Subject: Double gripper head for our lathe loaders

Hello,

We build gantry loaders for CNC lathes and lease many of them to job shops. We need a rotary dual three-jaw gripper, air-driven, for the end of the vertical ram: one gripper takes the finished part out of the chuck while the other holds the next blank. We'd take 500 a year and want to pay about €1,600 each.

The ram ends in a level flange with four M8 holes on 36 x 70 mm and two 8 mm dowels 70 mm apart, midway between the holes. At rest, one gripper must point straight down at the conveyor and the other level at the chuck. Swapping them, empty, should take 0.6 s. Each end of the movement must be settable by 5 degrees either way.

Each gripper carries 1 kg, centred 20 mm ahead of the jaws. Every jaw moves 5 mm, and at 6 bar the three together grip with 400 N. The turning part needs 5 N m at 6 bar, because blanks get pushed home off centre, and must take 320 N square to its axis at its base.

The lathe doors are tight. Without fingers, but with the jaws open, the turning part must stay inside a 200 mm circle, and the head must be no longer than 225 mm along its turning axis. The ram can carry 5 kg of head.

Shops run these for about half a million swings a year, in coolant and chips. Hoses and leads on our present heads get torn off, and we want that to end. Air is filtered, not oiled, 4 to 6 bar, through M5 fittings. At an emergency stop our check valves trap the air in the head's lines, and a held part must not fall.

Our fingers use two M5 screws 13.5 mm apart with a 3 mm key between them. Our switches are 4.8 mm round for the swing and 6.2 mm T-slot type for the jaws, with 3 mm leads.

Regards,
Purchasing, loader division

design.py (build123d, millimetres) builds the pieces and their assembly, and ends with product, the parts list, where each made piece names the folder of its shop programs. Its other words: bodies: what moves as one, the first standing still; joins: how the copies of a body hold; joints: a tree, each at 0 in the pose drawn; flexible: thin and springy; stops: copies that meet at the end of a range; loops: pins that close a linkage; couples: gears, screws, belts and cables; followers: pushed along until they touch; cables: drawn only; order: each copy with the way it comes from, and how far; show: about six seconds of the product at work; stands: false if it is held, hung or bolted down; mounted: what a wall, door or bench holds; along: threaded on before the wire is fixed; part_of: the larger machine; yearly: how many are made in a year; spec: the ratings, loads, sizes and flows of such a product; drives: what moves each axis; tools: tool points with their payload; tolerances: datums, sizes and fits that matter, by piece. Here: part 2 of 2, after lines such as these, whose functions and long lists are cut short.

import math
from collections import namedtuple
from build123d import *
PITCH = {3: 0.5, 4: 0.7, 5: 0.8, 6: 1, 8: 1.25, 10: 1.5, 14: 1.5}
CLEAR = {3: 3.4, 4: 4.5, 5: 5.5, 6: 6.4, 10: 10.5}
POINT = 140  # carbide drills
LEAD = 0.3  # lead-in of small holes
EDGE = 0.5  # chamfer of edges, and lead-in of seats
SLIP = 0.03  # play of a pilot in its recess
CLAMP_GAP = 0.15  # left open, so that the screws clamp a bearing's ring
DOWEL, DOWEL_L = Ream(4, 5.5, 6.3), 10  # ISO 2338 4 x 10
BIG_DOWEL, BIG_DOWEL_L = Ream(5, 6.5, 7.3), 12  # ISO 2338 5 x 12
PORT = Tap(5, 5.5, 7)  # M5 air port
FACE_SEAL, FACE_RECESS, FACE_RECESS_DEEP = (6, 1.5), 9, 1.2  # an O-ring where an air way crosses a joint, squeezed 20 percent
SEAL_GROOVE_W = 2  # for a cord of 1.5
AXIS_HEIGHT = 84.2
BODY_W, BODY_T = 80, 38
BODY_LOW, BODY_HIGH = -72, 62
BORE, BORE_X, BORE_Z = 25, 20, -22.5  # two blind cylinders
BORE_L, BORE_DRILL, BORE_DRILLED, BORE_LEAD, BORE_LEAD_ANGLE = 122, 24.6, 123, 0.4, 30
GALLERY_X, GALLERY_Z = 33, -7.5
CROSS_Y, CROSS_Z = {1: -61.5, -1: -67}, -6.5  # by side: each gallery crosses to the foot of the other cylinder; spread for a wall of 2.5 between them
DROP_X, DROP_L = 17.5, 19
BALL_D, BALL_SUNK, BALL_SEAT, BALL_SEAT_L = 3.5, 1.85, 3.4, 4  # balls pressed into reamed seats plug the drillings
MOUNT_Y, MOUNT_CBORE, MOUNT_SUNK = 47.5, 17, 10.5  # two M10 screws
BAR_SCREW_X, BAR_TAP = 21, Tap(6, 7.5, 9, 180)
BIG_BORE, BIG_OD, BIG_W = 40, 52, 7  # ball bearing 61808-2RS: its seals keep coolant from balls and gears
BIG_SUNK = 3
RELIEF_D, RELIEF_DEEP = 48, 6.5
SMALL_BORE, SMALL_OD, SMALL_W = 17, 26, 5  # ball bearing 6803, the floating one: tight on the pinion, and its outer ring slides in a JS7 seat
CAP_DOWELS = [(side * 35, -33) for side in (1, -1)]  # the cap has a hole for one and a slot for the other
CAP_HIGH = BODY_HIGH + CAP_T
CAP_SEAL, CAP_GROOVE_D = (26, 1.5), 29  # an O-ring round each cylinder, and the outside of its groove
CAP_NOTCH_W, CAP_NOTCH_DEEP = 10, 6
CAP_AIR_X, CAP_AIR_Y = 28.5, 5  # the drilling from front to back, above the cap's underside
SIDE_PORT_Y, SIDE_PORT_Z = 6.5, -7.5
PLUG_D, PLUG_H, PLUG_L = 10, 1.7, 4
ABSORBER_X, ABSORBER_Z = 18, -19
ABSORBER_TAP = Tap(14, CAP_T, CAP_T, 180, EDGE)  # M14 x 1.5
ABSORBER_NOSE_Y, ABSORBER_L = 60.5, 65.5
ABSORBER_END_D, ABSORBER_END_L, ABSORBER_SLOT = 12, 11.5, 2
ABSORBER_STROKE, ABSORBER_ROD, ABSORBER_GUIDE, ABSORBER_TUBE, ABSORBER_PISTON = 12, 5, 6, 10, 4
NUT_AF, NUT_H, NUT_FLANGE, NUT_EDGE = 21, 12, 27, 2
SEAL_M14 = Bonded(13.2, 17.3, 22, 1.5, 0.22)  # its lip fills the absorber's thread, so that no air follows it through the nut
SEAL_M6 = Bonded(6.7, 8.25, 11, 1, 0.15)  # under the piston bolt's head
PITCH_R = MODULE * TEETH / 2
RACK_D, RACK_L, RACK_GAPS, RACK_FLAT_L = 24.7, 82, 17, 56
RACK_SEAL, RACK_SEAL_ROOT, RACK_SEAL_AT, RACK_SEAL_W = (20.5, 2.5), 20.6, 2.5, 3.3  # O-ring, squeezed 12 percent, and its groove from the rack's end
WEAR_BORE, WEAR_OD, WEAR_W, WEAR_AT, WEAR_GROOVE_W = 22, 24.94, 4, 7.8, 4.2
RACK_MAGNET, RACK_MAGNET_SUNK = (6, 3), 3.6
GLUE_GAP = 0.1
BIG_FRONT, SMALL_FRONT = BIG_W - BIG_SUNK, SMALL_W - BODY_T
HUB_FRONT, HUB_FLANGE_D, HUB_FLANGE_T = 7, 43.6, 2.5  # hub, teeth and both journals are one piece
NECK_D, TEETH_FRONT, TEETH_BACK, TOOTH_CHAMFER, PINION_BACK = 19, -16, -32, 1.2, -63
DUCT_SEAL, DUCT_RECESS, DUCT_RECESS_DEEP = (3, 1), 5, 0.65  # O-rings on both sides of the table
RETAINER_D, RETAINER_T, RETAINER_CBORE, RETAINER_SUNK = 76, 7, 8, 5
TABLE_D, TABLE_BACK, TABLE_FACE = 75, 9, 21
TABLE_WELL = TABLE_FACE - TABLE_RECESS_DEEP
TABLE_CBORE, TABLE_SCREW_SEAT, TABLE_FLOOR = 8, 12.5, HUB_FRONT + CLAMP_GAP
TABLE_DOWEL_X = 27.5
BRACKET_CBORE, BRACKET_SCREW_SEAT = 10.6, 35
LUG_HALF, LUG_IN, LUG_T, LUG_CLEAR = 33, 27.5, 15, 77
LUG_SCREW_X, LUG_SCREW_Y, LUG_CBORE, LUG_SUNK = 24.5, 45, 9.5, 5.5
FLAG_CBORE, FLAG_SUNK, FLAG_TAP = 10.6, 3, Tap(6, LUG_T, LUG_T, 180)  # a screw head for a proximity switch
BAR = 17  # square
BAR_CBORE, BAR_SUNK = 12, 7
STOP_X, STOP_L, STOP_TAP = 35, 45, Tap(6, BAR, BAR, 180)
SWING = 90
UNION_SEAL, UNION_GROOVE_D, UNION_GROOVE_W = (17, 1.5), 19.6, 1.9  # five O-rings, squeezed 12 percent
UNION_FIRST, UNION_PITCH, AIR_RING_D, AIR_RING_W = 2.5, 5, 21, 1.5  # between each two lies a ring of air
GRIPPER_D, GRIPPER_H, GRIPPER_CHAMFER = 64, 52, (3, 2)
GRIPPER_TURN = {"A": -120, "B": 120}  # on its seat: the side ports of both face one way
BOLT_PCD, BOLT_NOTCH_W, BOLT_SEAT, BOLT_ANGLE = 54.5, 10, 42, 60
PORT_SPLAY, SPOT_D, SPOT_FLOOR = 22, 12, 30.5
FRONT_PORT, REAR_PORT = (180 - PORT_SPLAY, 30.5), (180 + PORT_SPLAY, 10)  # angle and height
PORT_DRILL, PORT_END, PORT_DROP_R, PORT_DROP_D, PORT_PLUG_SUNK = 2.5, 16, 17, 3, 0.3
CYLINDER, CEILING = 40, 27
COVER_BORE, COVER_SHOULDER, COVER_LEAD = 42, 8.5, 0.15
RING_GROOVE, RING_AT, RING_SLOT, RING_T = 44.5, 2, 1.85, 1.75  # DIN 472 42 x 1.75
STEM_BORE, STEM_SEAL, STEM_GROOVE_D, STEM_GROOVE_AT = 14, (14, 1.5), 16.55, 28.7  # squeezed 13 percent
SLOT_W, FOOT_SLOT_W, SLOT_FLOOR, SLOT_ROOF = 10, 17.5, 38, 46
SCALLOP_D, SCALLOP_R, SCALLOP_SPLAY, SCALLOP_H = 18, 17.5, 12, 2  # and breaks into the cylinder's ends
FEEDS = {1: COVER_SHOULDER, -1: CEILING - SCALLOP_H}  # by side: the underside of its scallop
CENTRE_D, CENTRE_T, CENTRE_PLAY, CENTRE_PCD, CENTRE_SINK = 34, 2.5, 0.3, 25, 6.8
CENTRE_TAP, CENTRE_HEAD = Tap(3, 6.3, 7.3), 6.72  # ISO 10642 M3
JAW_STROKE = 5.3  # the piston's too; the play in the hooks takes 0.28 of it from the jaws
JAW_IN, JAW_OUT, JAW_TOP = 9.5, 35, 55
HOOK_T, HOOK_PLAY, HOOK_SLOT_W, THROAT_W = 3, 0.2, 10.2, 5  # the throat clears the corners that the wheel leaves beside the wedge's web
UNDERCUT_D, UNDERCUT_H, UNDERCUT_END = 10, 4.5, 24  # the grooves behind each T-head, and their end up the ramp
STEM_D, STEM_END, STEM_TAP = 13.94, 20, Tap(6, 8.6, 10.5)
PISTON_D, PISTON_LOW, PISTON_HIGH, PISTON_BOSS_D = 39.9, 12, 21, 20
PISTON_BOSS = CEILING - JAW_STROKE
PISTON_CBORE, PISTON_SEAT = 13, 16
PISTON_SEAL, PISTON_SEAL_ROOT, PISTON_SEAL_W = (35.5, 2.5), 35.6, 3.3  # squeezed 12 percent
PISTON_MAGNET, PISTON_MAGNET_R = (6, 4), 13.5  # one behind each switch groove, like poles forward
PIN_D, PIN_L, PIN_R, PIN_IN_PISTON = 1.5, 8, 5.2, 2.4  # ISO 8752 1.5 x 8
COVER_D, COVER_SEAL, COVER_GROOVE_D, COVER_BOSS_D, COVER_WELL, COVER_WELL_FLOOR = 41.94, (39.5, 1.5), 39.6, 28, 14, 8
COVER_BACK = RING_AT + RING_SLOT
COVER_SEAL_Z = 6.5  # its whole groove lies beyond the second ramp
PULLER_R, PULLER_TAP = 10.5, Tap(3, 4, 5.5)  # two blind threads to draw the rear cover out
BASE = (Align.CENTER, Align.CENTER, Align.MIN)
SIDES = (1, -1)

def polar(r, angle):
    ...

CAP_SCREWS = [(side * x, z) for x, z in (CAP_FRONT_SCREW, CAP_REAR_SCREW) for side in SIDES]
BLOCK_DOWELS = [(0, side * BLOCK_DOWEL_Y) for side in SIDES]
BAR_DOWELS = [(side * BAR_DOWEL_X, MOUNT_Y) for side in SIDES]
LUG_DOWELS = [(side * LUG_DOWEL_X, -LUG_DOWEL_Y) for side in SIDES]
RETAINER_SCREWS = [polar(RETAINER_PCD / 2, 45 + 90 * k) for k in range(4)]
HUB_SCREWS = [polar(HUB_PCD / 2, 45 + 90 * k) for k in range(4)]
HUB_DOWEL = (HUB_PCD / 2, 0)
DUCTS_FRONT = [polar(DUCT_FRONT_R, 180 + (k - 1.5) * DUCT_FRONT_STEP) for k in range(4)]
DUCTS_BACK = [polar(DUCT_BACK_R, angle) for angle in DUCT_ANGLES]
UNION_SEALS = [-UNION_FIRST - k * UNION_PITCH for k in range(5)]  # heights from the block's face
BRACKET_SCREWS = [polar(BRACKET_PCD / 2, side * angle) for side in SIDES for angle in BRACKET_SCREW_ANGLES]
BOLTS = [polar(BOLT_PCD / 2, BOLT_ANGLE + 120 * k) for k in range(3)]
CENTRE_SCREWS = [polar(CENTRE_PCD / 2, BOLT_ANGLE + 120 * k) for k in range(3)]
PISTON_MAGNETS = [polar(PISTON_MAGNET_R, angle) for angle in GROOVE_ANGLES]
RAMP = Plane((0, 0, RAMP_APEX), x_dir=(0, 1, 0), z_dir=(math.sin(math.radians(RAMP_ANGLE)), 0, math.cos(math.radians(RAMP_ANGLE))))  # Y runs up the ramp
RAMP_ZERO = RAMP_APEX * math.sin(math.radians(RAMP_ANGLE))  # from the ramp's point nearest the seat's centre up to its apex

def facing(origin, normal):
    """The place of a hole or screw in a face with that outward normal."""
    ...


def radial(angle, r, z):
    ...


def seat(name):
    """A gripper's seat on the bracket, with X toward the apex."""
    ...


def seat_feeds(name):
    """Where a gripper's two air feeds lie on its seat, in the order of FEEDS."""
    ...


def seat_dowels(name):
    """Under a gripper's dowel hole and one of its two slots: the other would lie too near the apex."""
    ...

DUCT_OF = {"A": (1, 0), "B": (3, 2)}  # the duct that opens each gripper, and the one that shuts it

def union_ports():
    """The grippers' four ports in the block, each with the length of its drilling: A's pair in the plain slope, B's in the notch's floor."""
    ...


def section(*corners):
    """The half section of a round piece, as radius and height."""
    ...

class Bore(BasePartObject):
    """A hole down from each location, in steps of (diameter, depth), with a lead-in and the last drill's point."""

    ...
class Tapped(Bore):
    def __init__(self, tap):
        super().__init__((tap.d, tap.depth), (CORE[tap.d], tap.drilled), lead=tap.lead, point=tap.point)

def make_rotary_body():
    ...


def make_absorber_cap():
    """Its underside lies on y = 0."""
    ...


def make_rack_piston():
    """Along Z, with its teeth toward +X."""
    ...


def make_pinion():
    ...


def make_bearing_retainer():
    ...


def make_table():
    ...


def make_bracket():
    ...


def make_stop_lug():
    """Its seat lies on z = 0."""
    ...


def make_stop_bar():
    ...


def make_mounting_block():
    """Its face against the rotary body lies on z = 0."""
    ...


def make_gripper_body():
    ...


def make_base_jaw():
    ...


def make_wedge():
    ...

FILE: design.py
PISTON_SECTION = [(PISTON_CBORE / 2, PISTON_LOW, LEAD), (PISTON_D / 2, PISTON_LOW, EDGE), (PISTON_D / 2, PISTON_HIGH, EDGE), (PISTON_BOSS_D / 2, PISTON_HIGH), (PISTON_BOSS_D / 2, PISTON_BOSS),
                  (STEM_BORE / 2, PISTON_BOSS, LEAD), (STEM_BORE / 2, STEM_END), (CLEAR[6] / 2, STEM_END), (CLEAR[6] / 2, PISTON_SEAT), (PISTON_CBORE / 2, PISTON_SEAT)]
PISTON_SEAL_Z = (PISTON_LOW + PISTON_HIGH) / 2


def make_gripper_piston():
    with BuildPart() as piston:
        revolve(section(*PISTON_SECTION), axis=Axis.Z)
        with BuildSketch(Plane.XZ):
            with Locations((PISTON_SEAL_ROOT / 2, PISTON_SEAL_Z)):
                Rectangle(PISTON_SEAL[1], PISTON_SEAL_W, align=(Align.MIN, Align.CENTER))
        revolve(axis=Axis.Z, mode=Mode.SUBTRACT)
        with Locations((0, 0, PISTON_HIGH)), Locations(*PISTON_MAGNETS):
            Bore((PISTON_MAGNET[0] + GLUE_GAP, PISTON_MAGNET[1]))
        with Locations((PIN_R, 0, STEM_END)):
            Bore((PIN_D, PIN_IN_PISTON), point=POINT)
    return piston.part


COVER_SECTION = [(0, COVER_BACK), (COVER_D / 2, COVER_BACK), (COVER_D / 2, COVER_SHOULDER, COVER_LEAD), (COVER_BOSS_D / 2, COVER_SHOULDER), (COVER_BOSS_D / 2, PISTON_LOW, LEAD),
                 (COVER_WELL / 2, PISTON_LOW), (COVER_WELL / 2, COVER_WELL_FLOOR), (0, COVER_WELL_FLOOR)]


def make_rear_cover():
    with BuildPart() as cover:
        revolve(section(*COVER_SECTION), axis=Axis.Z)
        with BuildSketch(Plane.XZ):
            with Locations((COVER_GROOVE_D / 2, COVER_SEAL_Z)):
                Rectangle(COVER_SEAL[1], SEAL_GROOVE_W, align=(Align.MIN, Align.CENTER))
        revolve(axis=Axis.Z, mode=Mode.SUBTRACT)
        with Locations(*[facing((side * PULLER_R, 0, COVER_BACK), (0, 0, -1)) for side in SIDES]):
            Tapped(PULLER_TAP)
    return cover.part


def centre_outline():
    with BuildSketch() as outline:
        Circle(CENTRE_D / 2)
        with PolarLocations(JAW_IN - 2 * CENTRE_PLAY, 3):
            Rectangle(CENTRE_D, SLOT_W + 2 * CENTRE_PLAY, align=(Align.MIN, Align.CENTER), mode=Mode.SUBTRACT)
    return outline.sketch


def make_centre_cover():
    with BuildPart() as cover:
        extrude(centre_outline(), amount=CENTRE_T)
        with Locations((0, 0, CENTRE_T)), Locations(*CENTRE_SCREWS):
            CounterSinkHole(CLEAR[3] / 2, CENTRE_SINK / 2, counter_sink_angle=90)
    return cover.part


# ================================================================ bought pieces
CAP_HEADS = {4: (7, 3), 5: (8.5, 4), 6: (10, 5), 10: (16, 8)}  # ISO 4762: head and key


def socket(key, top):
    with BuildSketch(Plane.XY.offset(top)) as hexagon:
        RegularPolygon(key / 2, 6, major_radius=False)
    return hexagon.sketch


def make_cap_screw(d, length):
    head, key = CAP_HEADS[d]
    with BuildPart() as screw:
        revolve(section((0, -length), (d / 2, -length, EDGE), (d / 2, 0), (head / 2, 0), (head / 2, d, d / 12), (0, d)), axis=Axis.Z)
        extrude(socket(key, d), amount=-0.55 * d, mode=Mode.SUBTRACT)
    return screw.part


def make_centre_screw():
    """ISO 10642 M3 x 8."""
    with BuildPart() as screw:
        revolve(section((0, -8), (1.5, -8, LEAD), (1.5, 1.5 - CENTRE_HEAD / 2), (CENTRE_HEAD / 2, 0), (0, 0)), axis=Axis.Z)
        extrude(socket(2, 0), amount=-1.3, mode=Mode.SUBTRACT)
    return screw.part


def make_set_screw(d, length):
    with BuildPart() as screw:
        revolve(section((0, -length), (d / 2, -length, EDGE), (d / 2, 0, LEAD), (0, 0)), axis=Axis.Z)
        extrude(socket(d / 2, 0), amount=-0.4 * d, mode=Mode.SUBTRACT)
    return screw.part


def make_stop_nut():
    """ISO 4035 M6."""
    with BuildPart() as nut:
        extrude(socket(10, 0), amount=3)
        revolve(section((3, 0), (5, 0), (6, 0.6), (6, 2.4), (5, 3), (3, 3)), axis=Axis.Z, mode=Mode.INTERSECT)
    return nut.part


def make_absorber_nut():
    bore = ABSORBER_TAP.d / 2
    with BuildPart() as nut:
        extrude(socket(NUT_AF, 0), amount=NUT_H)
        revolve(section((bore, 0), (NUT_FLANGE / 2, 0), (NUT_FLANGE / 2, NUT_H - 2.2), (NUT_AF / 2 - LEAD, NUT_H), (bore, NUT_H)), axis=Axis.Z, mode=Mode.INTERSECT)
        revolve(section((bore, 0), (NUT_FLANGE / 2, 0), (NUT_FLANGE / 2, NUT_EDGE), (NUT_AF / 2 - LEAD, 2 * NUT_EDGE), (bore, 2 * NUT_EDGE)), axis=Axis.Z)
    return nut.part


def make_shock_absorber():
    """Its nose lies on z = 0."""
    r, neck, tube = ABSORBER_TAP.d / 2, ABSORBER_L - ABSORBER_END_L, ABSORBER_GUIDE + ABSORBER_PISTON + ABSORBER_STROKE
    with BuildPart() as absorber:
        revolve(section(((ABSORBER_ROD + 2 * SLIP) / 2, 0), (r, 0, 1), (r, neck - 1), (ABSORBER_END_D / 2, neck), (ABSORBER_END_D / 2, ABSORBER_L, EDGE), (0, ABSORBER_L),
                        (0, tube), (ABSORBER_TUBE / 2, tube), (ABSORBER_TUBE / 2, ABSORBER_GUIDE), ((ABSORBER_ROD + 2 * SLIP) / 2, ABSORBER_GUIDE)), axis=Axis.Z)
        with Locations((0, 0, ABSORBER_L)):  # screwdriver slot
            Box(ABSORBER_END_D, ABSORBER_SLOT, 2 * ABSORBER_SLOT, mode=Mode.SUBTRACT)
        with Locations(radial(90, ABSORBER_END_D / 2, ABSORBER_L - 4.5)):  # oil filler
            Bore((2.5, 0.6))
    return absorber.part


def make_absorber_rod():
    r, piston, top = ABSORBER_ROD / 2, ABSORBER_TUBE / 2 - SLIP, ABSORBER_GUIDE + ABSORBER_PISTON
    with BuildPart() as rod:
        revolve(section((0, -ABSORBER_STROKE), (r, -ABSORBER_STROKE, LEAD), (r, ABSORBER_GUIDE), (piston, ABSORBER_GUIDE), (piston, top), (0, top)), axis=Axis.Z)
    return rod.part


def make_side_plug():
    with BuildPart() as plug:
        revolve(section((0, -PLUG_L), (PORT.d / 2, -PLUG_L, EDGE), (PORT.d / 2, 0), (PLUG_D / 2, 0), (PLUG_D / 2, PLUG_H, LEAD), (0, PLUG_H)), axis=Axis.Z)
        extrude(socket(2.5, PLUG_H), amount=-2.5, mode=Mode.SUBTRACT)
    return plug.part


def make_seal_ring(seal):
    with BuildPart() as ring:
        Cylinder(seal.outer / 2, seal.t, align=BASE)
        Hole(seal.web / 2)
    return ring.part


def make_seal_lip(seal):
    r, w, t = seal.bore / 2, seal.web / 2 - 0.01, seal.t
    near, far = r + (w - r) / 4, r + (w - r) / 2
    with BuildPart() as lip:
        revolve(section((r, 0.3 * t), (near, -seal.lip), (far, -seal.lip), (w, 0), (w, t), (far, t + seal.lip), (near, t + seal.lip), (r, 0.7 * t)), axis=Axis.Z)
    return lip.part


def make_o_ring(bore, cord):
    with BuildPart() as ring:
        Torus((bore + cord) / 2, cord / 2)
    return ring.part


def make_wear_ring():
    with BuildPart() as ring:
        Cylinder(WEAR_OD / 2, WEAR_W)
        Hole(WEAR_BORE / 2)
        Box(WEAR_OD, 1, WEAR_W, align=(Align.MAX, Align.CENTER, Align.CENTER), mode=Mode.SUBTRACT)
    return ring.part


def make_pin(d, length, lead):
    """A dowel or a disc magnet."""
    with BuildPart() as pin:
        Cylinder(d / 2, length, align=BASE)
        chamfer(pin.edges().filter_by(GeomType.CIRCLE), lead)
    return pin.part


def make_ball_plug():
    with BuildPart() as ball:
        Sphere(BALL_D / 2)
    return ball.part


def make_spring_pin():
    with BuildPart() as pin:
        revolve(section((PIN_D / 2 - 0.3, 0), (PIN_D / 2, 0, 0.15), (PIN_D / 2, -PIN_L, 0.15), (PIN_D / 2 - 0.3, -PIN_L)), axis=Axis.Z)
        Box(0.18, PIN_D, PIN_L, align=(Align.CENTER, Align.MAX, Align.MAX), mode=Mode.SUBTRACT)
    return pin.part


def inner_ring(bore, outer, width):
    with BuildPart() as ring:
        revolve(section((bore / 2, 0, LEAD), (outer / 2, 0), (outer / 2, width), (bore / 2, width, LEAD)), axis=Axis.Z)
    return ring.part


def outer_ring(seal_bore, land, outer, width):
    """With balls and seals, which stand back from the faces."""
    seal, land, r = seal_bore / 2, land / 2, outer / 2
    with BuildPart() as ring:
        revolve(section((seal, LEAD), (land, LEAD), (land, 0), (r, 0, LEAD), (r, width, LEAD), (land, width), (land, width - LEAD), (seal, width - LEAD)), axis=Axis.Z)
    return ring.part


def make_table_bearing_inner():
    return inner_ring(BIG_BORE, 43.9, BIG_W)


def make_table_bearing_outer():
    return outer_ring(44, RELIEF_D, BIG_OD, BIG_W)


def make_rear_bearing_inner():
    return inner_ring(SMALL_BORE, 19.9, SMALL_W)


def make_rear_bearing_outer():
    return outer_ring(20, 23.2, SMALL_OD, SMALL_W)


def make_bore_circlip():
    outer, lug, width, eye, gap = RING_GROOVE / 2, 5.9, 4.1, 2.5, 7.1
    reach, across = outer - lug + eye, gap / 2 + eye
    with BuildPart() as ring:
        with BuildSketch():
            Circle(outer)
            with Locations((0, -0.2 * width)):
                Circle(outer - 0.8 * width, mode=Mode.SUBTRACT)
            with Locations((0, -outer)):
                Rectangle(gap + 4 * eye, 2 * lug + eye / 2)
            Circle(outer, mode=Mode.INTERSECT)
            Rectangle(gap, 2 * outer, align=(Align.CENTER, Align.MAX), mode=Mode.SUBTRACT)
            with Locations(*[(side * across, -math.sqrt(reach**2 - across**2)) for side in SIDES]):
                Circle(eye / 2, mode=Mode.SUBTRACT)
        extrude(amount=RING_T)
    return ring.part


# ================================================================ assembly
UNIT = Pos(0, 0, AXIS_HEIGHT) * Rot(90, 0, 0)  # the swivel unit stands upright and faces -y
GRIPPERS = {name: UNIT * seat(name).location * Rot(0, 0, turn) for name, turn in GRIPPER_TURN.items()}
RACKS = [UNIT * Plane((side * BORE_X, 0, BORE_Z), x_dir=(-side, 0, 0), z_dir=(0, 1, 0)).location for side in SIDES]
ABSORBERS = [UNIT * Plane((side * ABSORBER_X, 0, ABSORBER_Z), x_dir=(1, 0, 0), z_dir=(0, 1, 0)).location for side in SIDES]
UP, BACK = (0, 1, 0), (0, 0, -1)


def on_unit(origin, normal=(0, 0, 1)):
    return UNIT * facing(origin, normal)


def spot(place, *point):
    return [round(v, 3) for v in (place * Pos(*point)).position]


def way(place, *direction):
    return [round(v, 5) for v in (place * Pos(*direction)).position - place.position]


def copies(name, *numbers):
    return [f"{name}-{n}" for n in numbers]


def first(name, count):
    return copies(name, *range(1, count + 1))


if __name__ == "__main__":
    both = GRIPPERS.values()
    rack, wear_ring, rack_seal = make_rack_piston(), make_wear_ring(), make_o_ring(*RACK_SEAL)
    absorber, rod, nut, ball, side_plug = make_shock_absorber(), make_absorber_rod(), make_absorber_nut(), make_ball_plug(), make_side_plug()
    dowel, big_dowel = make_pin(DOWEL.d, DOWEL_L, 0.4), make_pin(BIG_DOWEL.d, BIG_DOWEL_L, EDGE)
    m4x8, m4x12, m5x14, m5x16, m5x50 = make_cap_screw(4, 8), make_cap_screw(4, 12), make_cap_screw(5, 14), make_cap_screw(5, 16), make_cap_screw(5, 50)
    m6x12, m6x16, m6x25, m10x45 = make_cap_screw(6, 12), make_cap_screw(6, 16), make_cap_screw(6, 25), make_cap_screw(10, 45)
    stop_screw, stop_nut, port_plug, centre_screw = make_set_screw(6, STOP_L), make_stop_nut(), make_set_screw(5, 4), make_centre_screw()
    gripper, jaw, wedge, piston, rear_cover, centre_cover = make_gripper_body(), make_base_jaw(), make_wedge(), make_gripper_piston(), make_rear_cover(), make_centre_cover()
    bore_clip, spring_pin = make_bore_circlip(), make_spring_pin()
    rack_magnet, piston_magnet = make_pin(*RACK_MAGNET, 0.2), make_pin(*PISTON_MAGNET, 0.2)
    face_seal, cap_seal, duct_seal, union_seal = make_o_ring(*FACE_SEAL), make_o_ring(*CAP_SEAL), make_o_ring(*DUCT_SEAL), make_o_ring(*UNION_SEAL)
    ball_places = ([(side * (BODY_W / 2 - BALL_SUNK), y, CROSS_Z) for side, y in CROSS_Y.items()] + [(-side * DROP_X, y, -BALL_SUNK) for side, y in CROSS_Y.items()]
                   + [(side * CAP_AIR_X, BODY_HIGH + CAP_AIR_Y, -BALL_SUNK) for side in SIDES] + [(x, y, PINION_BACK + BALL_SUNK) for x, y in DUCTS_BACK])
    lug_back = TABLE_FACE - LUG_T

    assembly = Compound(children=[
        UNIT * make_rotary_body(),  # Rotary body-1
        UNIT * Pos(0, 0, -BODY_T) * make_mounting_block(),  # Mounting block-1
        *[on_unit((0, side * MOUNT_Y, -MOUNT_SUNK)) * m10x45 for side in SIDES],  # Mounting screw
        *[on_unit((x, y, -BODY_T - BIG_DOWEL_L / 2)) * big_dowel for x, y in BLOCK_DOWELS],  # Block dowel
        *[UNIT * Pos(0, 0, z - BODY_T) * union_seal for z in UNION_SEALS],  # Union seal
        *[UNIT * Pos(place) * ball for place in ball_places],  # Ball plug
        *[on_unit((side * BORE_X, BODY_HIGH + FACE_RECESS_DEEP / 2, BORE_Z), UP) * cap_seal for side in SIDES],  # Cap seal
        *[on_unit((side * GALLERY_X, BODY_HIGH + FACE_RECESS_DEEP / 2, GALLERY_Z), UP) * face_seal for side in SIDES],  # Gallery seal
        UNIT * Pos(0, BODY_HIGH, 0) * make_absorber_cap(),  # Absorber cap-1
        *[on_unit((x, BODY_HIGH - DOWEL_L / 2, z), UP) * dowel for x, z in CAP_DOWELS],  # Cap dowel
        *[on_unit((x, CAP_HIGH - CAP_NOTCH_DEEP, z), UP) * m5x14 for x, z in CAP_SCREWS],  # Cap screw
        *[on_unit((side * BODY_W / 2, BODY_HIGH + SIDE_PORT_Y, SIDE_PORT_Z), (side, 0, 0)) * side_plug for side in SIDES],  # Side plug
        *[place * Pos(0, 0, ABSORBER_NOSE_Y) * Rot(0, 0, turn) * absorber for place, turn in zip(ABSORBERS, (-90, 130))],  # Shock absorber
        *[place * Pos(0, 0, ABSORBER_NOSE_Y) * rod for place in ABSORBERS],  # Absorber rod
        *[place * Pos(0, 0, CAP_HIGH) * make_seal_ring(SEAL_M14) for place in ABSORBERS],  # Absorber seal ring
        *[place * Pos(0, 0, CAP_HIGH) * make_seal_lip(SEAL_M14) for place in ABSORBERS],  # Absorber seal lip
        *[place * Pos(0, 0, CAP_HIGH + SEAL_M14.t) * Rot(0, 0, turn) * nut for place, turn in zip(ABSORBERS, (-15, 0))],  # Absorber nut
        *[place * rack for place in RACKS],  # Rack piston
        *[place * Pos(0, 0, end * (RACK_L / 2 - RACK_SEAL_AT - RACK_SEAL_W / 2)) * rack_seal for place in RACKS for end in SIDES],  # Rack seal
        *[place * Pos(0, 0, end * (RACK_L / 2 - WEAR_AT - WEAR_GROOVE_W / 2)) * wear_ring for place in RACKS for end in SIDES],  # Wear ring
        *[place * facing((RACK_MAGNET_SUNK - RACK_D / 2, 0, 0), (-1, 0, 0)) * rack_magnet for place in RACKS],  # Rack magnet
        UNIT * make_pinion(),  # Pinion-1
        UNIT * Pos(0, 0, -BIG_SUNK) * make_table_bearing_outer(),  # Table bearing outer ring-1
        UNIT * Pos(0, 0, -BIG_SUNK) * make_table_bearing_inner(),  # Table bearing inner ring-1
        UNIT * Pos(0, 0, -BODY_T) * make_rear_bearing_outer(),  # Rear bearing outer ring-1
        UNIT * Pos(0, 0, -BODY_T) * make_rear_bearing_inner(),  # Rear bearing inner ring-1
        UNIT * make_bearing_retainer(),  # Bearing retainer-1
        *[on_unit((x, y, RETAINER_T - RETAINER_SUNK)) * m4x8 for x, y in RETAINER_SCREWS],  # Retainer screw
        UNIT * make_table(),  # Table-1
        on_unit((*HUB_DOWEL, HUB_FRONT - DOWEL_L / 2)) * dowel,  # Hub dowel-1
        *[on_unit((x, y, TABLE_SCREW_SEAT)) * m4x12 for x, y in HUB_SCREWS],  # Table screw
        UNIT * Pos(0, MOUNT_Y, 0) * make_stop_bar(),  # Stop bar-1
        *[on_unit((x, y, -DOWEL_L / 2)) * dowel for x, y in BAR_DOWELS],  # Bar dowel
        *[on_unit((side * BAR_SCREW_X, MOUNT_Y, BAR - BAR_SUNK)) * m6x16 for side in SIDES],  # Bar screw
        *[on_unit((side * STOP_X, LUG_HALF + STOP_L, BAR / 2), UP) * stop_screw for side in SIDES],  # Stop screw
        *[on_unit((side * STOP_X, MOUNT_Y + BAR / 2, BAR / 2), UP) * stop_nut for side in SIDES],  # Stop nut
        UNIT * make_bracket(),  # Bracket-1
        on_unit((TABLE_DOWEL_X, 0, TABLE_FACE - BIG_DOWEL_L / 2)) * big_dowel,  # Table dowel-1
        *[on_unit((x, y, BRACKET_SCREW_SEAT)) * m6x25 for x, y in BRACKET_SCREWS],  # Bracket screw
        *[UNIT * Pos(x, y, z + (CLAMP_GAP - DUCT_RECESS_DEEP) / 2) * duct_seal for z in (HUB_FRONT, TABLE_WELL) for x, y in DUCTS_FRONT],  # Duct seal
        UNIT * Pos(0, 0, TABLE_FACE) * make_stop_lug(),  # Stop lug-1
        *[on_unit((x, y, TABLE_FACE - DOWEL_L / 2)) * dowel for x, y in LUG_DOWELS],  # Lug dowel
        *[on_unit((side * LUG_SCREW_X, -LUG_SCREW_Y, lug_back + LUG_SUNK), BACK) * m5x16 for side in SIDES],  # Lug screw
        on_unit((0, -LUG_SCREW_Y, lug_back + FLAG_SUNK), BACK) * make_cap_screw(6, 10),  # Flag screw-1
        *[UNIT * seat(name).location * Pos(x, y, -DOWEL_L / 2) * dowel for name in GRIPPERS for x, y in seat_dowels(name)],  # Seat dowel
        *[UNIT * seat(name).location * Pos(x, y, -FACE_RECESS_DEEP / 2) * face_seal for name in GRIPPERS for x, y in seat_feeds(name)],  # Feed seal
        *[place * gripper for place in both],  # Gripper body
        *[place * Pos(x, y, BOLT_SEAT) * m5x50 for place in both for x, y in BOLTS],  # Gripper screw
        *[place * radial(angle, SPOT_FLOOR - PORT_PLUG_SUNK, z) * port_plug for place in both for angle, z in (FRONT_PORT, REAR_PORT)],  # Port plug
        *[place * Rot(0, 0, 120 * k) * jaw for place in both for k in range(3)],  # Base jaw
        *[place * wedge for place in both],  # Wedge
        *[place * Pos(0, 0, STEM_GROOVE_AT + SEAL_GROOVE_W / 2) * make_o_ring(*STEM_SEAL) for place in both],  # Stem seal
        *[place * piston for place in both],  # Gripper piston
        *[place * Pos(0, 0, PISTON_SEAL_Z) * make_o_ring(*PISTON_SEAL) for place in both],  # Piston seal
        *[place * Pos(x, y, PISTON_HIGH - PISTON_MAGNET[1]) * piston_magnet for place in both for x, y in PISTON_MAGNETS],  # Piston magnet
        *[place * Pos(PIN_R, 0, STEM_END - PIN_IN_PISTON + PIN_L) * spring_pin for place in both],  # Spring pin
        *[place * Pos(0, 0, PISTON_SEAT - SEAL_M6.t) * make_seal_ring(SEAL_M6) for place in both],  # Bolt seal ring
        *[place * Pos(0, 0, PISTON_SEAT - SEAL_M6.t) * make_seal_lip(SEAL_M6) for place in both],  # Bolt seal lip
        *[place * facing((0, 0, PISTON_SEAT - SEAL_M6.t), BACK) * m6x12 for place in both],  # Piston bolt
        *[place * rear_cover for place in both],  # Rear cover
        *[place * Pos(0, 0, COVER_SEAL_Z) * make_o_ring(*COVER_SEAL) for place in both],  # Cover seal
        *[place * Pos(0, 0, COVER_BACK - RING_T) * bore_clip for place in both],  # Bore circlip

        *[place * Pos(0, 0, GRIPPER_H - CENTRE_T) * centre_cover for place in both],  # Centre cover
        *[place * Pos(x, y, GRIPPER_H - (CENTRE_SINK - CENTRE_HEAD) / 2) * centre_screw for place in both for x, y in CENTRE_SCREWS],  # Centre screw
    ])


# ================================================================ product
def made(name, material, finish, **more):
    return {name: {"folder": name.lower().replace(" ", "_"), "material": material, "finish": finish, **more}}


def thread(d, start, end, male=True):
    return [{"male": male, "d": d, "pitch": PITCH[d], "from": [0, 0, start], "to": [0, 0, end]}]


def piston_magnets(n):
    count = len(PISTON_MAGNETS)
    return first("Piston magnet", count * n)[-count:]


def gripper_copies(n):
    """The copies of gripper n that are fast to its body, and those that move with its piston."""
    fixed = [*[f"{name}-{n}" for name in ("Gripper body", "Stem seal", "Rear cover", "Cover seal", "Bore circlip", "Centre cover")],
             *[f"{name}-{count * (n - 1) + k + 1}" for name, count in (("Gripper screw", 3), ("Centre screw", 3), ("Port plug", 2), ("Seat dowel", 2), ("Feed seal", 2)) for k in range(count)]]
    moving = [*[f"{name}-{n}" for name in ("Wedge", "Gripper piston", "Piston seal", "Spring pin", "Bolt seal ring", "Bolt seal lip", "Piston bolt")], *piston_magnets(n)]
    return fixed, moving


def put(names, direction=None, travel=None, **more):
    return {"put": [names] if isinstance(names, str) else names, **({"from": direction, "travel": travel} if direction else {}), **more}


def rack_steps(n):
    return [{"group": f"rack {n}", "steps": [
        put(f"Rack piston-{n}"), put(f"Rack magnet-{n}", [SIDES[n - 1], 0, 0], 10),
        put(f"Wear ring-{2 * n - 1}", ABOVE, 15), put(f"Wear ring-{2 * n}", BELOW, 15), put(f"Rack seal-{2 * n - 1}", ABOVE, 10), put(f"Rack seal-{2 * n}", BELOW, 10)]},
        put(f"@rack {n}", ABOVE, 110)]


def gripper_steps(n, name):
    place = GRIPPERS[name]
    front, rear = way(place, 0, 0, 1), way(place, 0, 0, -1)
    jaws = {f"Base jaw-{3 * n - 2 + k}": way(place, *polar(1, 120 * k), 0) for k in range(3)}
    return [
        {"group": f"piston {name}", "steps": [put(f"Gripper piston-{n}"), put(f"Piston seal-{n}", front, 10), put(piston_magnets(n), front, 6), put(f"Spring pin-{n}", front, 8)]},
        {"group": f"cover {name}", "steps": [put(f"Rear cover-{n}"), put(f"Cover seal-{n}", front, 10)]},
        {"group": f"gripper {name}", "steps": [
            put(f"Gripper body-{n}"), put(f"Stem seal-{n}", rear, 35),
            *[put(f"Port plug-{2 * n - 1 + k}", way(place, *polar(1, angle), 0), 10) for k, (angle, _) in enumerate((FRONT_PORT, REAR_PORT))],
            *[put(jaw, out, 30) for jaw, out in jaws.items()],
            put(f"Wedge-{n}", front, 40, aside={jaw: [13 * v for v in out] for jaw, out in jaws.items()}),  # the jaws stand out, and are drawn in as the wedge hooks them
            put(f"@piston {name}", rear, 30), put([f"Bolt seal ring-{n}", f"Bolt seal lip-{n}"], rear, 20), put(f"Piston bolt-{n}", rear, 30),
            put(f"@cover {name}", rear, 15), put(f"Bore circlip-{n}", rear, 8),
            put(f"Centre cover-{n}", front, 10), put(copies("Centre screw", 3 * n - 2, 3 * n - 1, 3 * n), front, 15)]},
        put(copies("Seat dowel", 2 * n - 1, 2 * n), front, 10), put(copies("Feed seal", 2 * n - 1, 2 * n), front, 5),
        put(f"@gripper {name}", front, 20), put(copies("Gripper screw", 3 * n - 2, 3 * n - 1, 3 * n), front, 65)]


def air(inlet, outlet, bore):
    return {"of": "air", "bar": SUPPLY_BAR, "in": inlet, "out": outlet, "bore": bore}


def swivel_flows(side):
    """From one port of the cap to the top of its own cylinder, and to the foot of the other."""
    port = spot(UNIT, side * CAP_AIR_X, BODY_HIGH + CAP_AIR_Y, 1 - BODY_T)
    return [air(port, spot(UNIT, side * CAP_AIR_X, BODY_HIGH - BORE / 2, BORE_Z), 2.5), air(port, spot(UNIT, -side * BORE_X, BODY_HIGH - BORE_L + BORE / 4, BORE_Z), 2.5)]


def gripper_flows(name):
    """From each of a gripper's two ports in the block to its side of the piston."""
    return [air(spot(UNIT * Pos(0, 0, -BODY_T) * union_ports()[duct][0], 0, 0, -1), spot(GRIPPERS[name], *polar(SCALLOP_R, side * SCALLOP_SPLAY), z + SCALLOP_H / 2), 1)
            for duct, (side, z) in zip(DUCT_OF[name], FEEDS.items())]


FRONT, REAR, ABOVE, BELOW, RIGHT, LEFT = [0, -1, 0], [0, 1, 0], [0, 0, 1], [0, 0, -1], [1, 0, 0], [-1, 0, 0]
SUPPLY_BAR = 6
PRESSURE = SUPPLY_BAR / 10  # MPa
RACK_FORCE = PRESSURE * math.pi * BORE**2 / 4
SWIVEL_SPEED = 385  # degrees a second, before the absorbers
OPENING_FORCE = PRESSURE * math.pi * CYLINDER**2 / 4
SHUTTING_FORCE = OPENING_FORCE - PRESSURE * math.pi * STEM_BORE**2 / 4
RADIAL_LOAD, GRIP_FORCE = 320, 400  # N on the table, and of three jaws together at their tops
RACK_RATIO = math.radians(PITCH_R)  # mm a degree
RACK_STROKE = SWING * RACK_RATIO
ALUMINIUM, BRIGHT, GREY = "aluminium 6061-T6", "anodised aluminium", "#74756f anodised aluminium"
TABLE_BEARING = "sealed ball bearing 61808-2RS, 40 x 52 x 7, greased for life, 3.4 kN"
ABSORBER = "hydraulic shock absorber M14 x 1.5, 12 mm stroke, 20 J, spring return, for use in a pressure chamber"
THREAD_SEAL = "thread sealing washer M14 x 1.5, 13.2 x 22 x 1.5, nitrile in a steel ring, 10 bar"
NUMBERED = list(enumerate(GRIPPERS, 1))

product = {
    "name": "Rotary dual three-jaw gripper",
    "yearly": 500,
    "part_of": "gantry loader of a CNC lathe",
    "stands": False,
    "mounted": ["Mounting block-1"],
    "pieces": {
        **made("Rotary body", ALUMINIUM, "#84857f anodised aluminium"),
        **made("Absorber cap", ALUMINIUM, GREY),
        **made("Mounting block", ALUMINIUM, BRIGHT),
        **made("Rack piston", "stainless steel 420", "stainless steel"),
        **made("Pinion", "alloy steel 42CrMo4", "#b0b2b4 nickel"),
        **made("Bearing retainer", ALUMINIUM, GREY),
        **made("Table", ALUMINIUM, BRIGHT),
        **made("Bracket", ALUMINIUM, BRIGHT),
        **made("Stop lug", "steel C45", "#b0b2b4 nickel"),
        **made("Stop bar", ALUMINIUM, BRIGHT, threads=[
            {"male": False, "d": STOP_TAP.d, "pitch": PITCH[STOP_TAP.d], "from": [side * STOP_X, BAR / 2, BAR / 2], "to": [side * STOP_X, -BAR / 2, BAR / 2]} for side in SIDES]),
        **made("Gripper body", "aluminium 7075-T6", "#161616 anodised aluminium"),
        **made("Base jaw", "case-hardening steel 16MnCr5", "ground steel"),
        **made("Wedge", "case-hardening steel 16MnCr5", "ground steel"),
        **made("Gripper piston", ALUMINIUM, BRIGHT),
        **made("Rear cover", ALUMINIUM, BRIGHT),
        **made("Centre cover", "stainless steel 304", "stainless steel"),
        # Every fixing screw, the piston bolts too, goes in with removable thread locker.
        **{name: {"bought": f"ISO4762 {size}", "finish": "stainless steel"} for name, size in (
            ("Mounting screw", "M10x45"), ("Cap screw", "M5x14"), ("Retainer screw", "M4x8"), ("Table screw", "M4x12"), ("Bar screw", "M6x16"),
            ("Bracket screw", "M6x25"), ("Lug screw", "M5x16"), ("Flag screw", "M6x10"), ("Piston bolt", "M6x12"))},
        "Gripper screw": {"bought": "ISO4762 M5x50", "finish": "blackened steel"},
        "Centre screw": {"bought": "ISO10642 M3x8", "finish": "blackened steel"},
        "Port plug": {"bought": "ISO4026 M5x4", "finish": "blackened steel"},  # set in thread sealant
        "Stop screw": {"bought": f"ISO4026 M6x{STOP_L}", "finish": "zinc steel"},  # hardened, class 45H
        "Stop nut": {"bought": "ISO4035 M6", "finish": "stainless steel"},
        **{f"{name} dowel": {"bought": "ISO2338 4x10"} for name in ("Cap", "Hub", "Bar", "Lug", "Seat")},
        **{f"{name} dowel": {"bought": "ISO2338 5x12"} for name in ("Block", "Table")},
        # All seals, bores and teeth, the wedges' hooks and the jaws' guides are greased at assembly (lithium soap, NLGI 2), and need no oil in the air.
        **{name: {"bought": f"ORING {bore}x{cord}", "material": "rubber NBR"} for name, (bore, cord) in (
            ("Rack seal", RACK_SEAL), ("Piston seal", PISTON_SEAL), ("Stem seal", STEM_SEAL), ("Cover seal", COVER_SEAL), ("Feed seal", FACE_SEAL),
            ("Cap seal", CAP_SEAL), ("Gallery seal", FACE_SEAL), ("Union seal", UNION_SEAL), ("Duct seal", DUCT_SEAL))},
        "Rack magnet": {"bought": "MAGNET 6x3"},
        "Piston magnet": {"bought": "MAGNET 6x4"},
        "Ball plug": {"bought": f"BALL {BALL_D}"},
        "Rear bearing outer ring": {"bought": "BEARING 6803"},
        "Rear bearing inner ring": {"bought": "BEARING 6803"},
        "Table bearing outer ring": {"bought": TABLE_BEARING, "material": "bearing steel", "finish": "ground steel", "grams": 20},
        "Table bearing inner ring": {"bought": TABLE_BEARING, "material": "bearing steel", "finish": "ground steel", "grams": 13},
        "Shock absorber": {"bought": ABSORBER, "material": "steel", "finish": "#5c5a55 steel", "grams": 59, "threads": thread(14, 0, ABSORBER_L - ABSORBER_END_L - 1)},
        "Absorber rod": {"bought": ABSORBER, "material": "hardened steel", "finish": "chrome", "grams": 5},
        "Absorber nut": {"bought": "flange nut M14 x 1.5, smooth, class 8, zinc plated", "material": "steel, class 8", "finish": "zinc steel", "grams": 26, "threads": thread(14, 0, NUT_H, male=False)},  # the absorber's own lock nut
        "Absorber seal ring": {"bought": THREAD_SEAL, "material": "zinc steel", "finish": "#c8b060 zinc steel", "grams": 1.69},
        "Absorber seal lip": {"bought": THREAD_SEAL, "material": "rubber NBR", "finish": "black", "grams": 0.2},
        "Bolt seal ring": {"bought": "bonded seal M6, 6.7 x 11 x 1, nitrile, 400 bar", "material": "zinc steel", "finish": "zinc steel", "grams": 0.32},
        "Bolt seal lip": {"bought": "bonded seal M6, 6.7 x 11 x 1, nitrile, 400 bar", "material": "rubber", "finish": "black", "grams": 0.023},
        "Side plug": {"bought": "port plug M5 with sealing face, hexagon socket 2.5", "material": "steel", "finish": "nickel", "grams": 1.5, "threads": thread(5, 0, -PLUG_L)},
        "Wear ring": {"bought": "split piston wear ring 25 x 22 x 4, acetal", "material": "acetal (POM)", "finish": "white plastic", "grams": 0.6, "flexible": True},
        "Bore circlip": {"bought": "bore circlip DIN 472 42 x 1.75, groove 44.5 x 1.85", "material": "spring steel", "finish": "blackened spring steel", "grams": 5.434, "flexible": True},
        "Spring pin": {"bought": "slotted spring pin ISO 8752 1.5 x 8, heavy duty, 1.58 kN", "material": "spring steel", "finish": "oiled spring steel", "grams": 0.066, "flexible": True},
    },
    "bodies": {
        "frame": ["Mounting block-1", "Rotary body-1"],
        "head": ["Pinion-1", *copies("Ball plug", 7, 8, 9, 10), "Hub dowel-1", "Table bearing inner ring-1", "Rear bearing inner ring-1", "Table-1", *first("Table screw", 4), *first("Duct seal", 8),
                 "Bracket-1", "Table dowel-1", *first("Bracket screw", 4), "Stop lug-1", *first("Lug dowel", 2), *first("Lug screw", 2), "Flag screw-1",
                 *gripper_copies(1)[0], *gripper_copies(2)[0]],
        **{f"rack {n}": [f"Rack piston-{n}", f"Rack magnet-{n}", *copies("Rack seal", 2 * n - 1, 2 * n), *copies("Wear ring", 2 * n - 1, 2 * n)] for n in (1, 2)},
        **{f"absorber rod {n}": [f"Absorber rod-{n}"] for n in (1, 2)},
        **{f"piston {name}": gripper_copies(n)[1] for n, name in NUMBERED},
        **{f"jaw {name}{k + 1}": [f"Base jaw-{3 * n - 2 + k}"] for n, name in NUMBERED for k in range(3)},
    },
    "joins": [
        *[[ball, holder, "press"] for numbers, holder in (((1, 2, 3, 4), "Rotary body-1"), ((5, 6), "Absorber cap-1"), ((7, 8, 9, 10), "Pinion-1")) for ball in copies("Ball plug", *numbers)],
        # A dowel is m6 in H7, a light drive fit, and is shut in by the blind hole or slot of the other piece
        *[[pin, holder, "press"] for name, count, holder in (("Cap", 2, "Rotary body-1"), ("Bar", 2, "Stop bar-1"), ("Block", 2, "Mounting block-1"), ("Hub", 1, "Pinion-1"),
                                                             ("Table", 1, "Table-1"), ("Lug", 2, "Bracket-1"), ("Seat", 4, "Bracket-1")) for pin in first(f"{name} dowel", count)],
        ["Table bearing inner ring-1", "Pinion-1", "press"], ["Rear bearing inner ring-1", "Pinion-1", "press"],
        *[[f"Bore circlip-{n}", f"Gripper body-{n}", "snap"] for n in (1, 2)],
        *[[f"Rack magnet-{n}", f"Rack piston-{n}", "glue"] for n in (1, 2)],
        *[[f"Wear ring-{k}", f"Rack piston-{(k + 1) // 2}", "snap"] for k in range(1, 5)],
        *[[magnet, f"Gripper piston-{n}", "glue"] for n in (1, 2) for magnet in piston_magnets(n)],
        *[[f"Spring pin-{n}", f"Gripper piston-{n}", "press"] for n in (1, 2)],
    ],
    "joints": [
        # The stop screws set each end of the swing by 5 degrees either way; the range is that of the usual setting
        {"name": "swivel", "type": "hinge", "on": "frame", "moves": "head", "at": spot(UNIT, 0, 0, 0), "axis": FRONT, "range": [-SWING, SWING]},
        *[{"name": f"rack {n}", "type": "slide", "on": "frame", "moves": f"rack {n}", "at": spot(place, 0, 0, 0), "axis": ABOVE, "range": [-RACK_STROKE, RACK_STROKE]} for n, place in enumerate(RACKS, 1)],
        *[{"name": f"absorber {n}", "type": "slide", "on": "frame", "moves": f"absorber rod {n}", "at": spot(place, 0, 0, ABSORBER_NOSE_Y), "axis": ABOVE, "range": [0, ABSORBER_STROKE]} for n, place in enumerate(ABSORBERS, 1)],
        *[{"name": f"grip {name}", "type": "slide", "on": "head", "moves": f"piston {name}", "at": spot(place, 0, 0, CEILING), "axis": way(place, 0, 0, 1), "range": [0, JAW_STROKE]} for name, place in GRIPPERS.items()],
        *[{"name": f"jaw {name}{k + 1}", "type": "slide", "on": "head", "moves": f"jaw {name}{k + 1}", "at": spot(place, *polar(JAW_OUT / 2, 120 * k), SLOT_ROOF), "axis": way(place, *polar(1, 120 * k), 0), "range": [0, JAW_STROKE]}
          for name, place in GRIPPERS.items() for k in range(3)],
    ],
    "stops": [
        *[{"joint": "swivel", "at": side * SWING, "between": ["Stop lug-1", f"Stop screw-{n}"]} for n, side in enumerate(SIDES, 1)],
        *[{"joint": f"grip {name}", "at": at, "between": [f"Gripper piston-{n}", f"{other}-{n}"]} for n, name in NUMBERED for at, other in ((0, "Rear cover"), (JAW_STROKE, "Gripper body"))],
    ],
    "couples": [{"follows": "swivel", "drive": "rack 1", "ratio": 1 / RACK_RATIO, "between": ["Pinion-1", "Rack piston-1"]},
                {"follows": "rack 2", "drive": "swivel", "ratio": -RACK_RATIO, "between": ["Rack piston-2", "Pinion-1"]}],
    "loops": [{"between": [f"jaw {name}{k + 1}", f"piston {name}"], "type": "slot", "at": spot(place * Rot(0, 0, 120 * k) * RAMP.location, 0, UNDERCUT_END - RAMP_ZERO - HOOK_T, -HOOK_T / 2),
               "axis": way(place * Rot(0, 0, 120 * k), 0, 1, 0), "along": way(place * Rot(0, 0, 120 * k) * RAMP.location, 0, 1, 0)} for name, place in GRIPPERS.items() for k in range(3)],
    "followers": [{"joint": f"absorber {n}", "between": [f"Absorber rod-{n}", f"Rack piston-{n}"], "toward": -1} for n in (1, 2)],
    "drives": [
        # Both racks turn the one pinion: 6.5 N m peak, of which the seals leave 5 N m at the table; 180 degrees in 0.6 s unloaded, the last 51 of them damped.
        *[{"joint": f"rack {n}", "by": ["Rotary body-1", f"Rack piston-{n}"], "rated": round(0.85 * RACK_FORCE), "peak": round(RACK_FORCE), "speed": round(SWIVEL_SPEED * RACK_RATIO), "brake": False} for n in (1, 2)],
        *[{"joint": f"grip {name}", "by": [f"Gripper body-{n}", f"Gripper piston-{n}"], "rated": round(0.9 * SHUTTING_FORCE), "peak": round(OPENING_FORCE), "speed": 50, "brake": False} for n, name in NUMBERED],
    ],
    "tools": [{"on": f"Gripper body-{n}", "at": spot(GRIPPERS[name], 0, 0, JAW_TOP + 20), "payload_kg": 1} for n, name in NUMBERED],
    # Supply: filtered air, 4 to 6 bar, from three bistable 5/2 valves on the gantry; there is no electric rail in the head.
    # Swivel: two M5 ports in the back of the cap; each feeds the top of one cylinder and, by its gallery, the foot of the other. 0.25 litre of free air a swing.
    # Grippers A and B: two M5 ports in the block's plain slope and two in its notch, through the rotary union and the pinion's ducts to passages in the bracket; no hose moves. 0.06 litre a stroke.
    # Sensors: the head is sold bare. The user's 24 V switches slide into the grooves and read the magnets; the four leads of the grippers' switches lie in the
    # bracket's apex slot, go down its axial bore and the lead way, and leave by the block's notch. The gantry's stop button shuts piloted check valves at the six ports.
    "cables": [],
    "order": [
        put("Rotary body-1"), put("Ball plug-1", RIGHT, 6), put("Ball plug-2", LEFT, 6), put(copies("Ball plug", 3, 4), FRONT, 6), put(first("Cap dowel", 2), ABOVE, 10),
        *rack_steps(1), *rack_steps(2),
        {"group": "spindle", "steps": [
            put("Pinion-1"), put(copies("Ball plug", 7, 8, 9, 10), REAR, 6), put("Hub dowel-1", FRONT, 10), put(["Table bearing outer ring-1", "Table bearing inner ring-1"], FRONT, 20)]},
        put("@spindle", FRONT, 70), put(["Rear bearing outer ring-1", "Rear bearing inner ring-1"], REAR, 35),  # the setting gauge holds both racks meanwhile
        put("Bearing retainer-1", FRONT, 15), put(first("Retainer screw", 4), FRONT, 20),
        put(first("Duct seal", 4), FRONT, 5), put("Table-1", FRONT, 15), put(first("Table screw", 4), FRONT, 25), put("Table dowel-1", FRONT, 10),
        {"group": "cap", "steps": [put("Absorber cap-1"), put(copies("Ball plug", 5, 6), FRONT, 6), put("Side plug-1", RIGHT, 8), put("Side plug-2", LEFT, 8),
                                   put([*first("Cap seal", 2), *first("Gallery seal", 2)], BELOW, 5)]},
        put("@cap", ABOVE, 10), put(first("Cap screw", 4), ABOVE, 25),
        *[step for n in (1, 2) for step in (put([f"Shock absorber-{n}", f"Absorber rod-{n}"], ABOVE, 30), put([f"Absorber seal ring-{n}", f"Absorber seal lip-{n}"], ABOVE, 56), put(f"Absorber nut-{n}", ABOVE, 55))],
        {"group": "block", "steps": [put("Mounting block-1"), put(first("Block dowel", 2), FRONT, 10),
                                     *[put(f"Union seal-{n}", FRONT, n * UNION_PITCH) for n in range(len(UNION_SEALS), 0, -1)]]},
        put("@block", REAR, 30), put(first("Mounting screw", 2), FRONT, 80),
        {"group": "bar", "steps": [put("Stop bar-1"), put(first("Bar dowel", 2), REAR, 10), put(first("Stop screw", 2), ABOVE, 25), put(first("Stop nut", 2), ABOVE, 25)]},
        put("@bar", FRONT, 25), put(first("Bar screw", 2), FRONT, 30),
        {"group": "bracket", "steps": [
            put("Bracket-1"), put(first("Lug dowel", 2), REAR, 10), put("Stop lug-1", REAR, 10), put(first("Lug screw", 2), REAR, 25), put("Flag screw-1", REAR, 18)]},
        put(copies("Duct seal", 5, 6, 7, 8), FRONT, 8), put("@bracket", FRONT, 30), put(first("Bracket screw", 4), FRONT, 60),
        *gripper_steps(1, "A"), *gripper_steps(2, "B"),
    ],
    "show": [
        {"move": {"rack 1": -RACK_STROKE, "grip A": JAW_STROKE}, "seconds": 1}, {"move": {"grip A": 0}, "seconds": 0.5}, {"move": {"grip B": JAW_STROKE}, "seconds": 0.5},
        {"move": {"rack 1": RACK_STROKE}, "seconds": 1.5}, {"move": {"grip B": 0}, "seconds": 0.5}, {"move": {"grip A": JAW_STROKE}, "seconds": 0.5},
        {"move": {"rack 1": 0, "grip A": 0}, "seconds": 1.2},
    ],
    "tolerances": {"Rotary body": {"features": [{"at": [0, SMALL_OD / 2, SMALL_FRONT - SMALL_W / 2], "size": "JS7"}]}},
    "spec": {
        "grams": 4300,
        "flows": [*[flow for side in SIDES for flow in swivel_flows(side)], *[flow for name in GRIPPERS for flow in gripper_flows(name)]],
        "loads": [*[{"in": copy, "bar": SUPPLY_BAR} for copy in ("Rotary body-1", *first("Gripper body", 2))],
                  {"on": "Bracket-1", "newtons": RADIAL_LOAD, "way": BELOW, "at": spot(UNIT, 0, 0, BRACKET_SCREW_SEAT)},
                  {"joint": "swivel", "newton_metres": round(2 * RACK_FORCE * PITCH_R / 1000, 1)}],
        "work": [{"drive": "rack 1", "by": "fluid", "out": "swivel", "travel": 2 * SWING, "newtons": round(0.7 * RACK_FORCE * PITCH_R), "rated": round(RACK_FORCE)},
                 *[{"drive": f"grip {name}", "by": "fluid", "out": f"jaw {name}1", "travel": JAW_STROKE, "newtons": GRIP_FORCE, "rated": round(SHUTTING_FORCE)} for name in GRIPPERS]],
        "mates": [["Mounting block-1", "M8"], ["Mounting block-1", "M5"], ["Absorber cap-1", "M5"], ["Base jaw-1", "M5"]],
    },
}
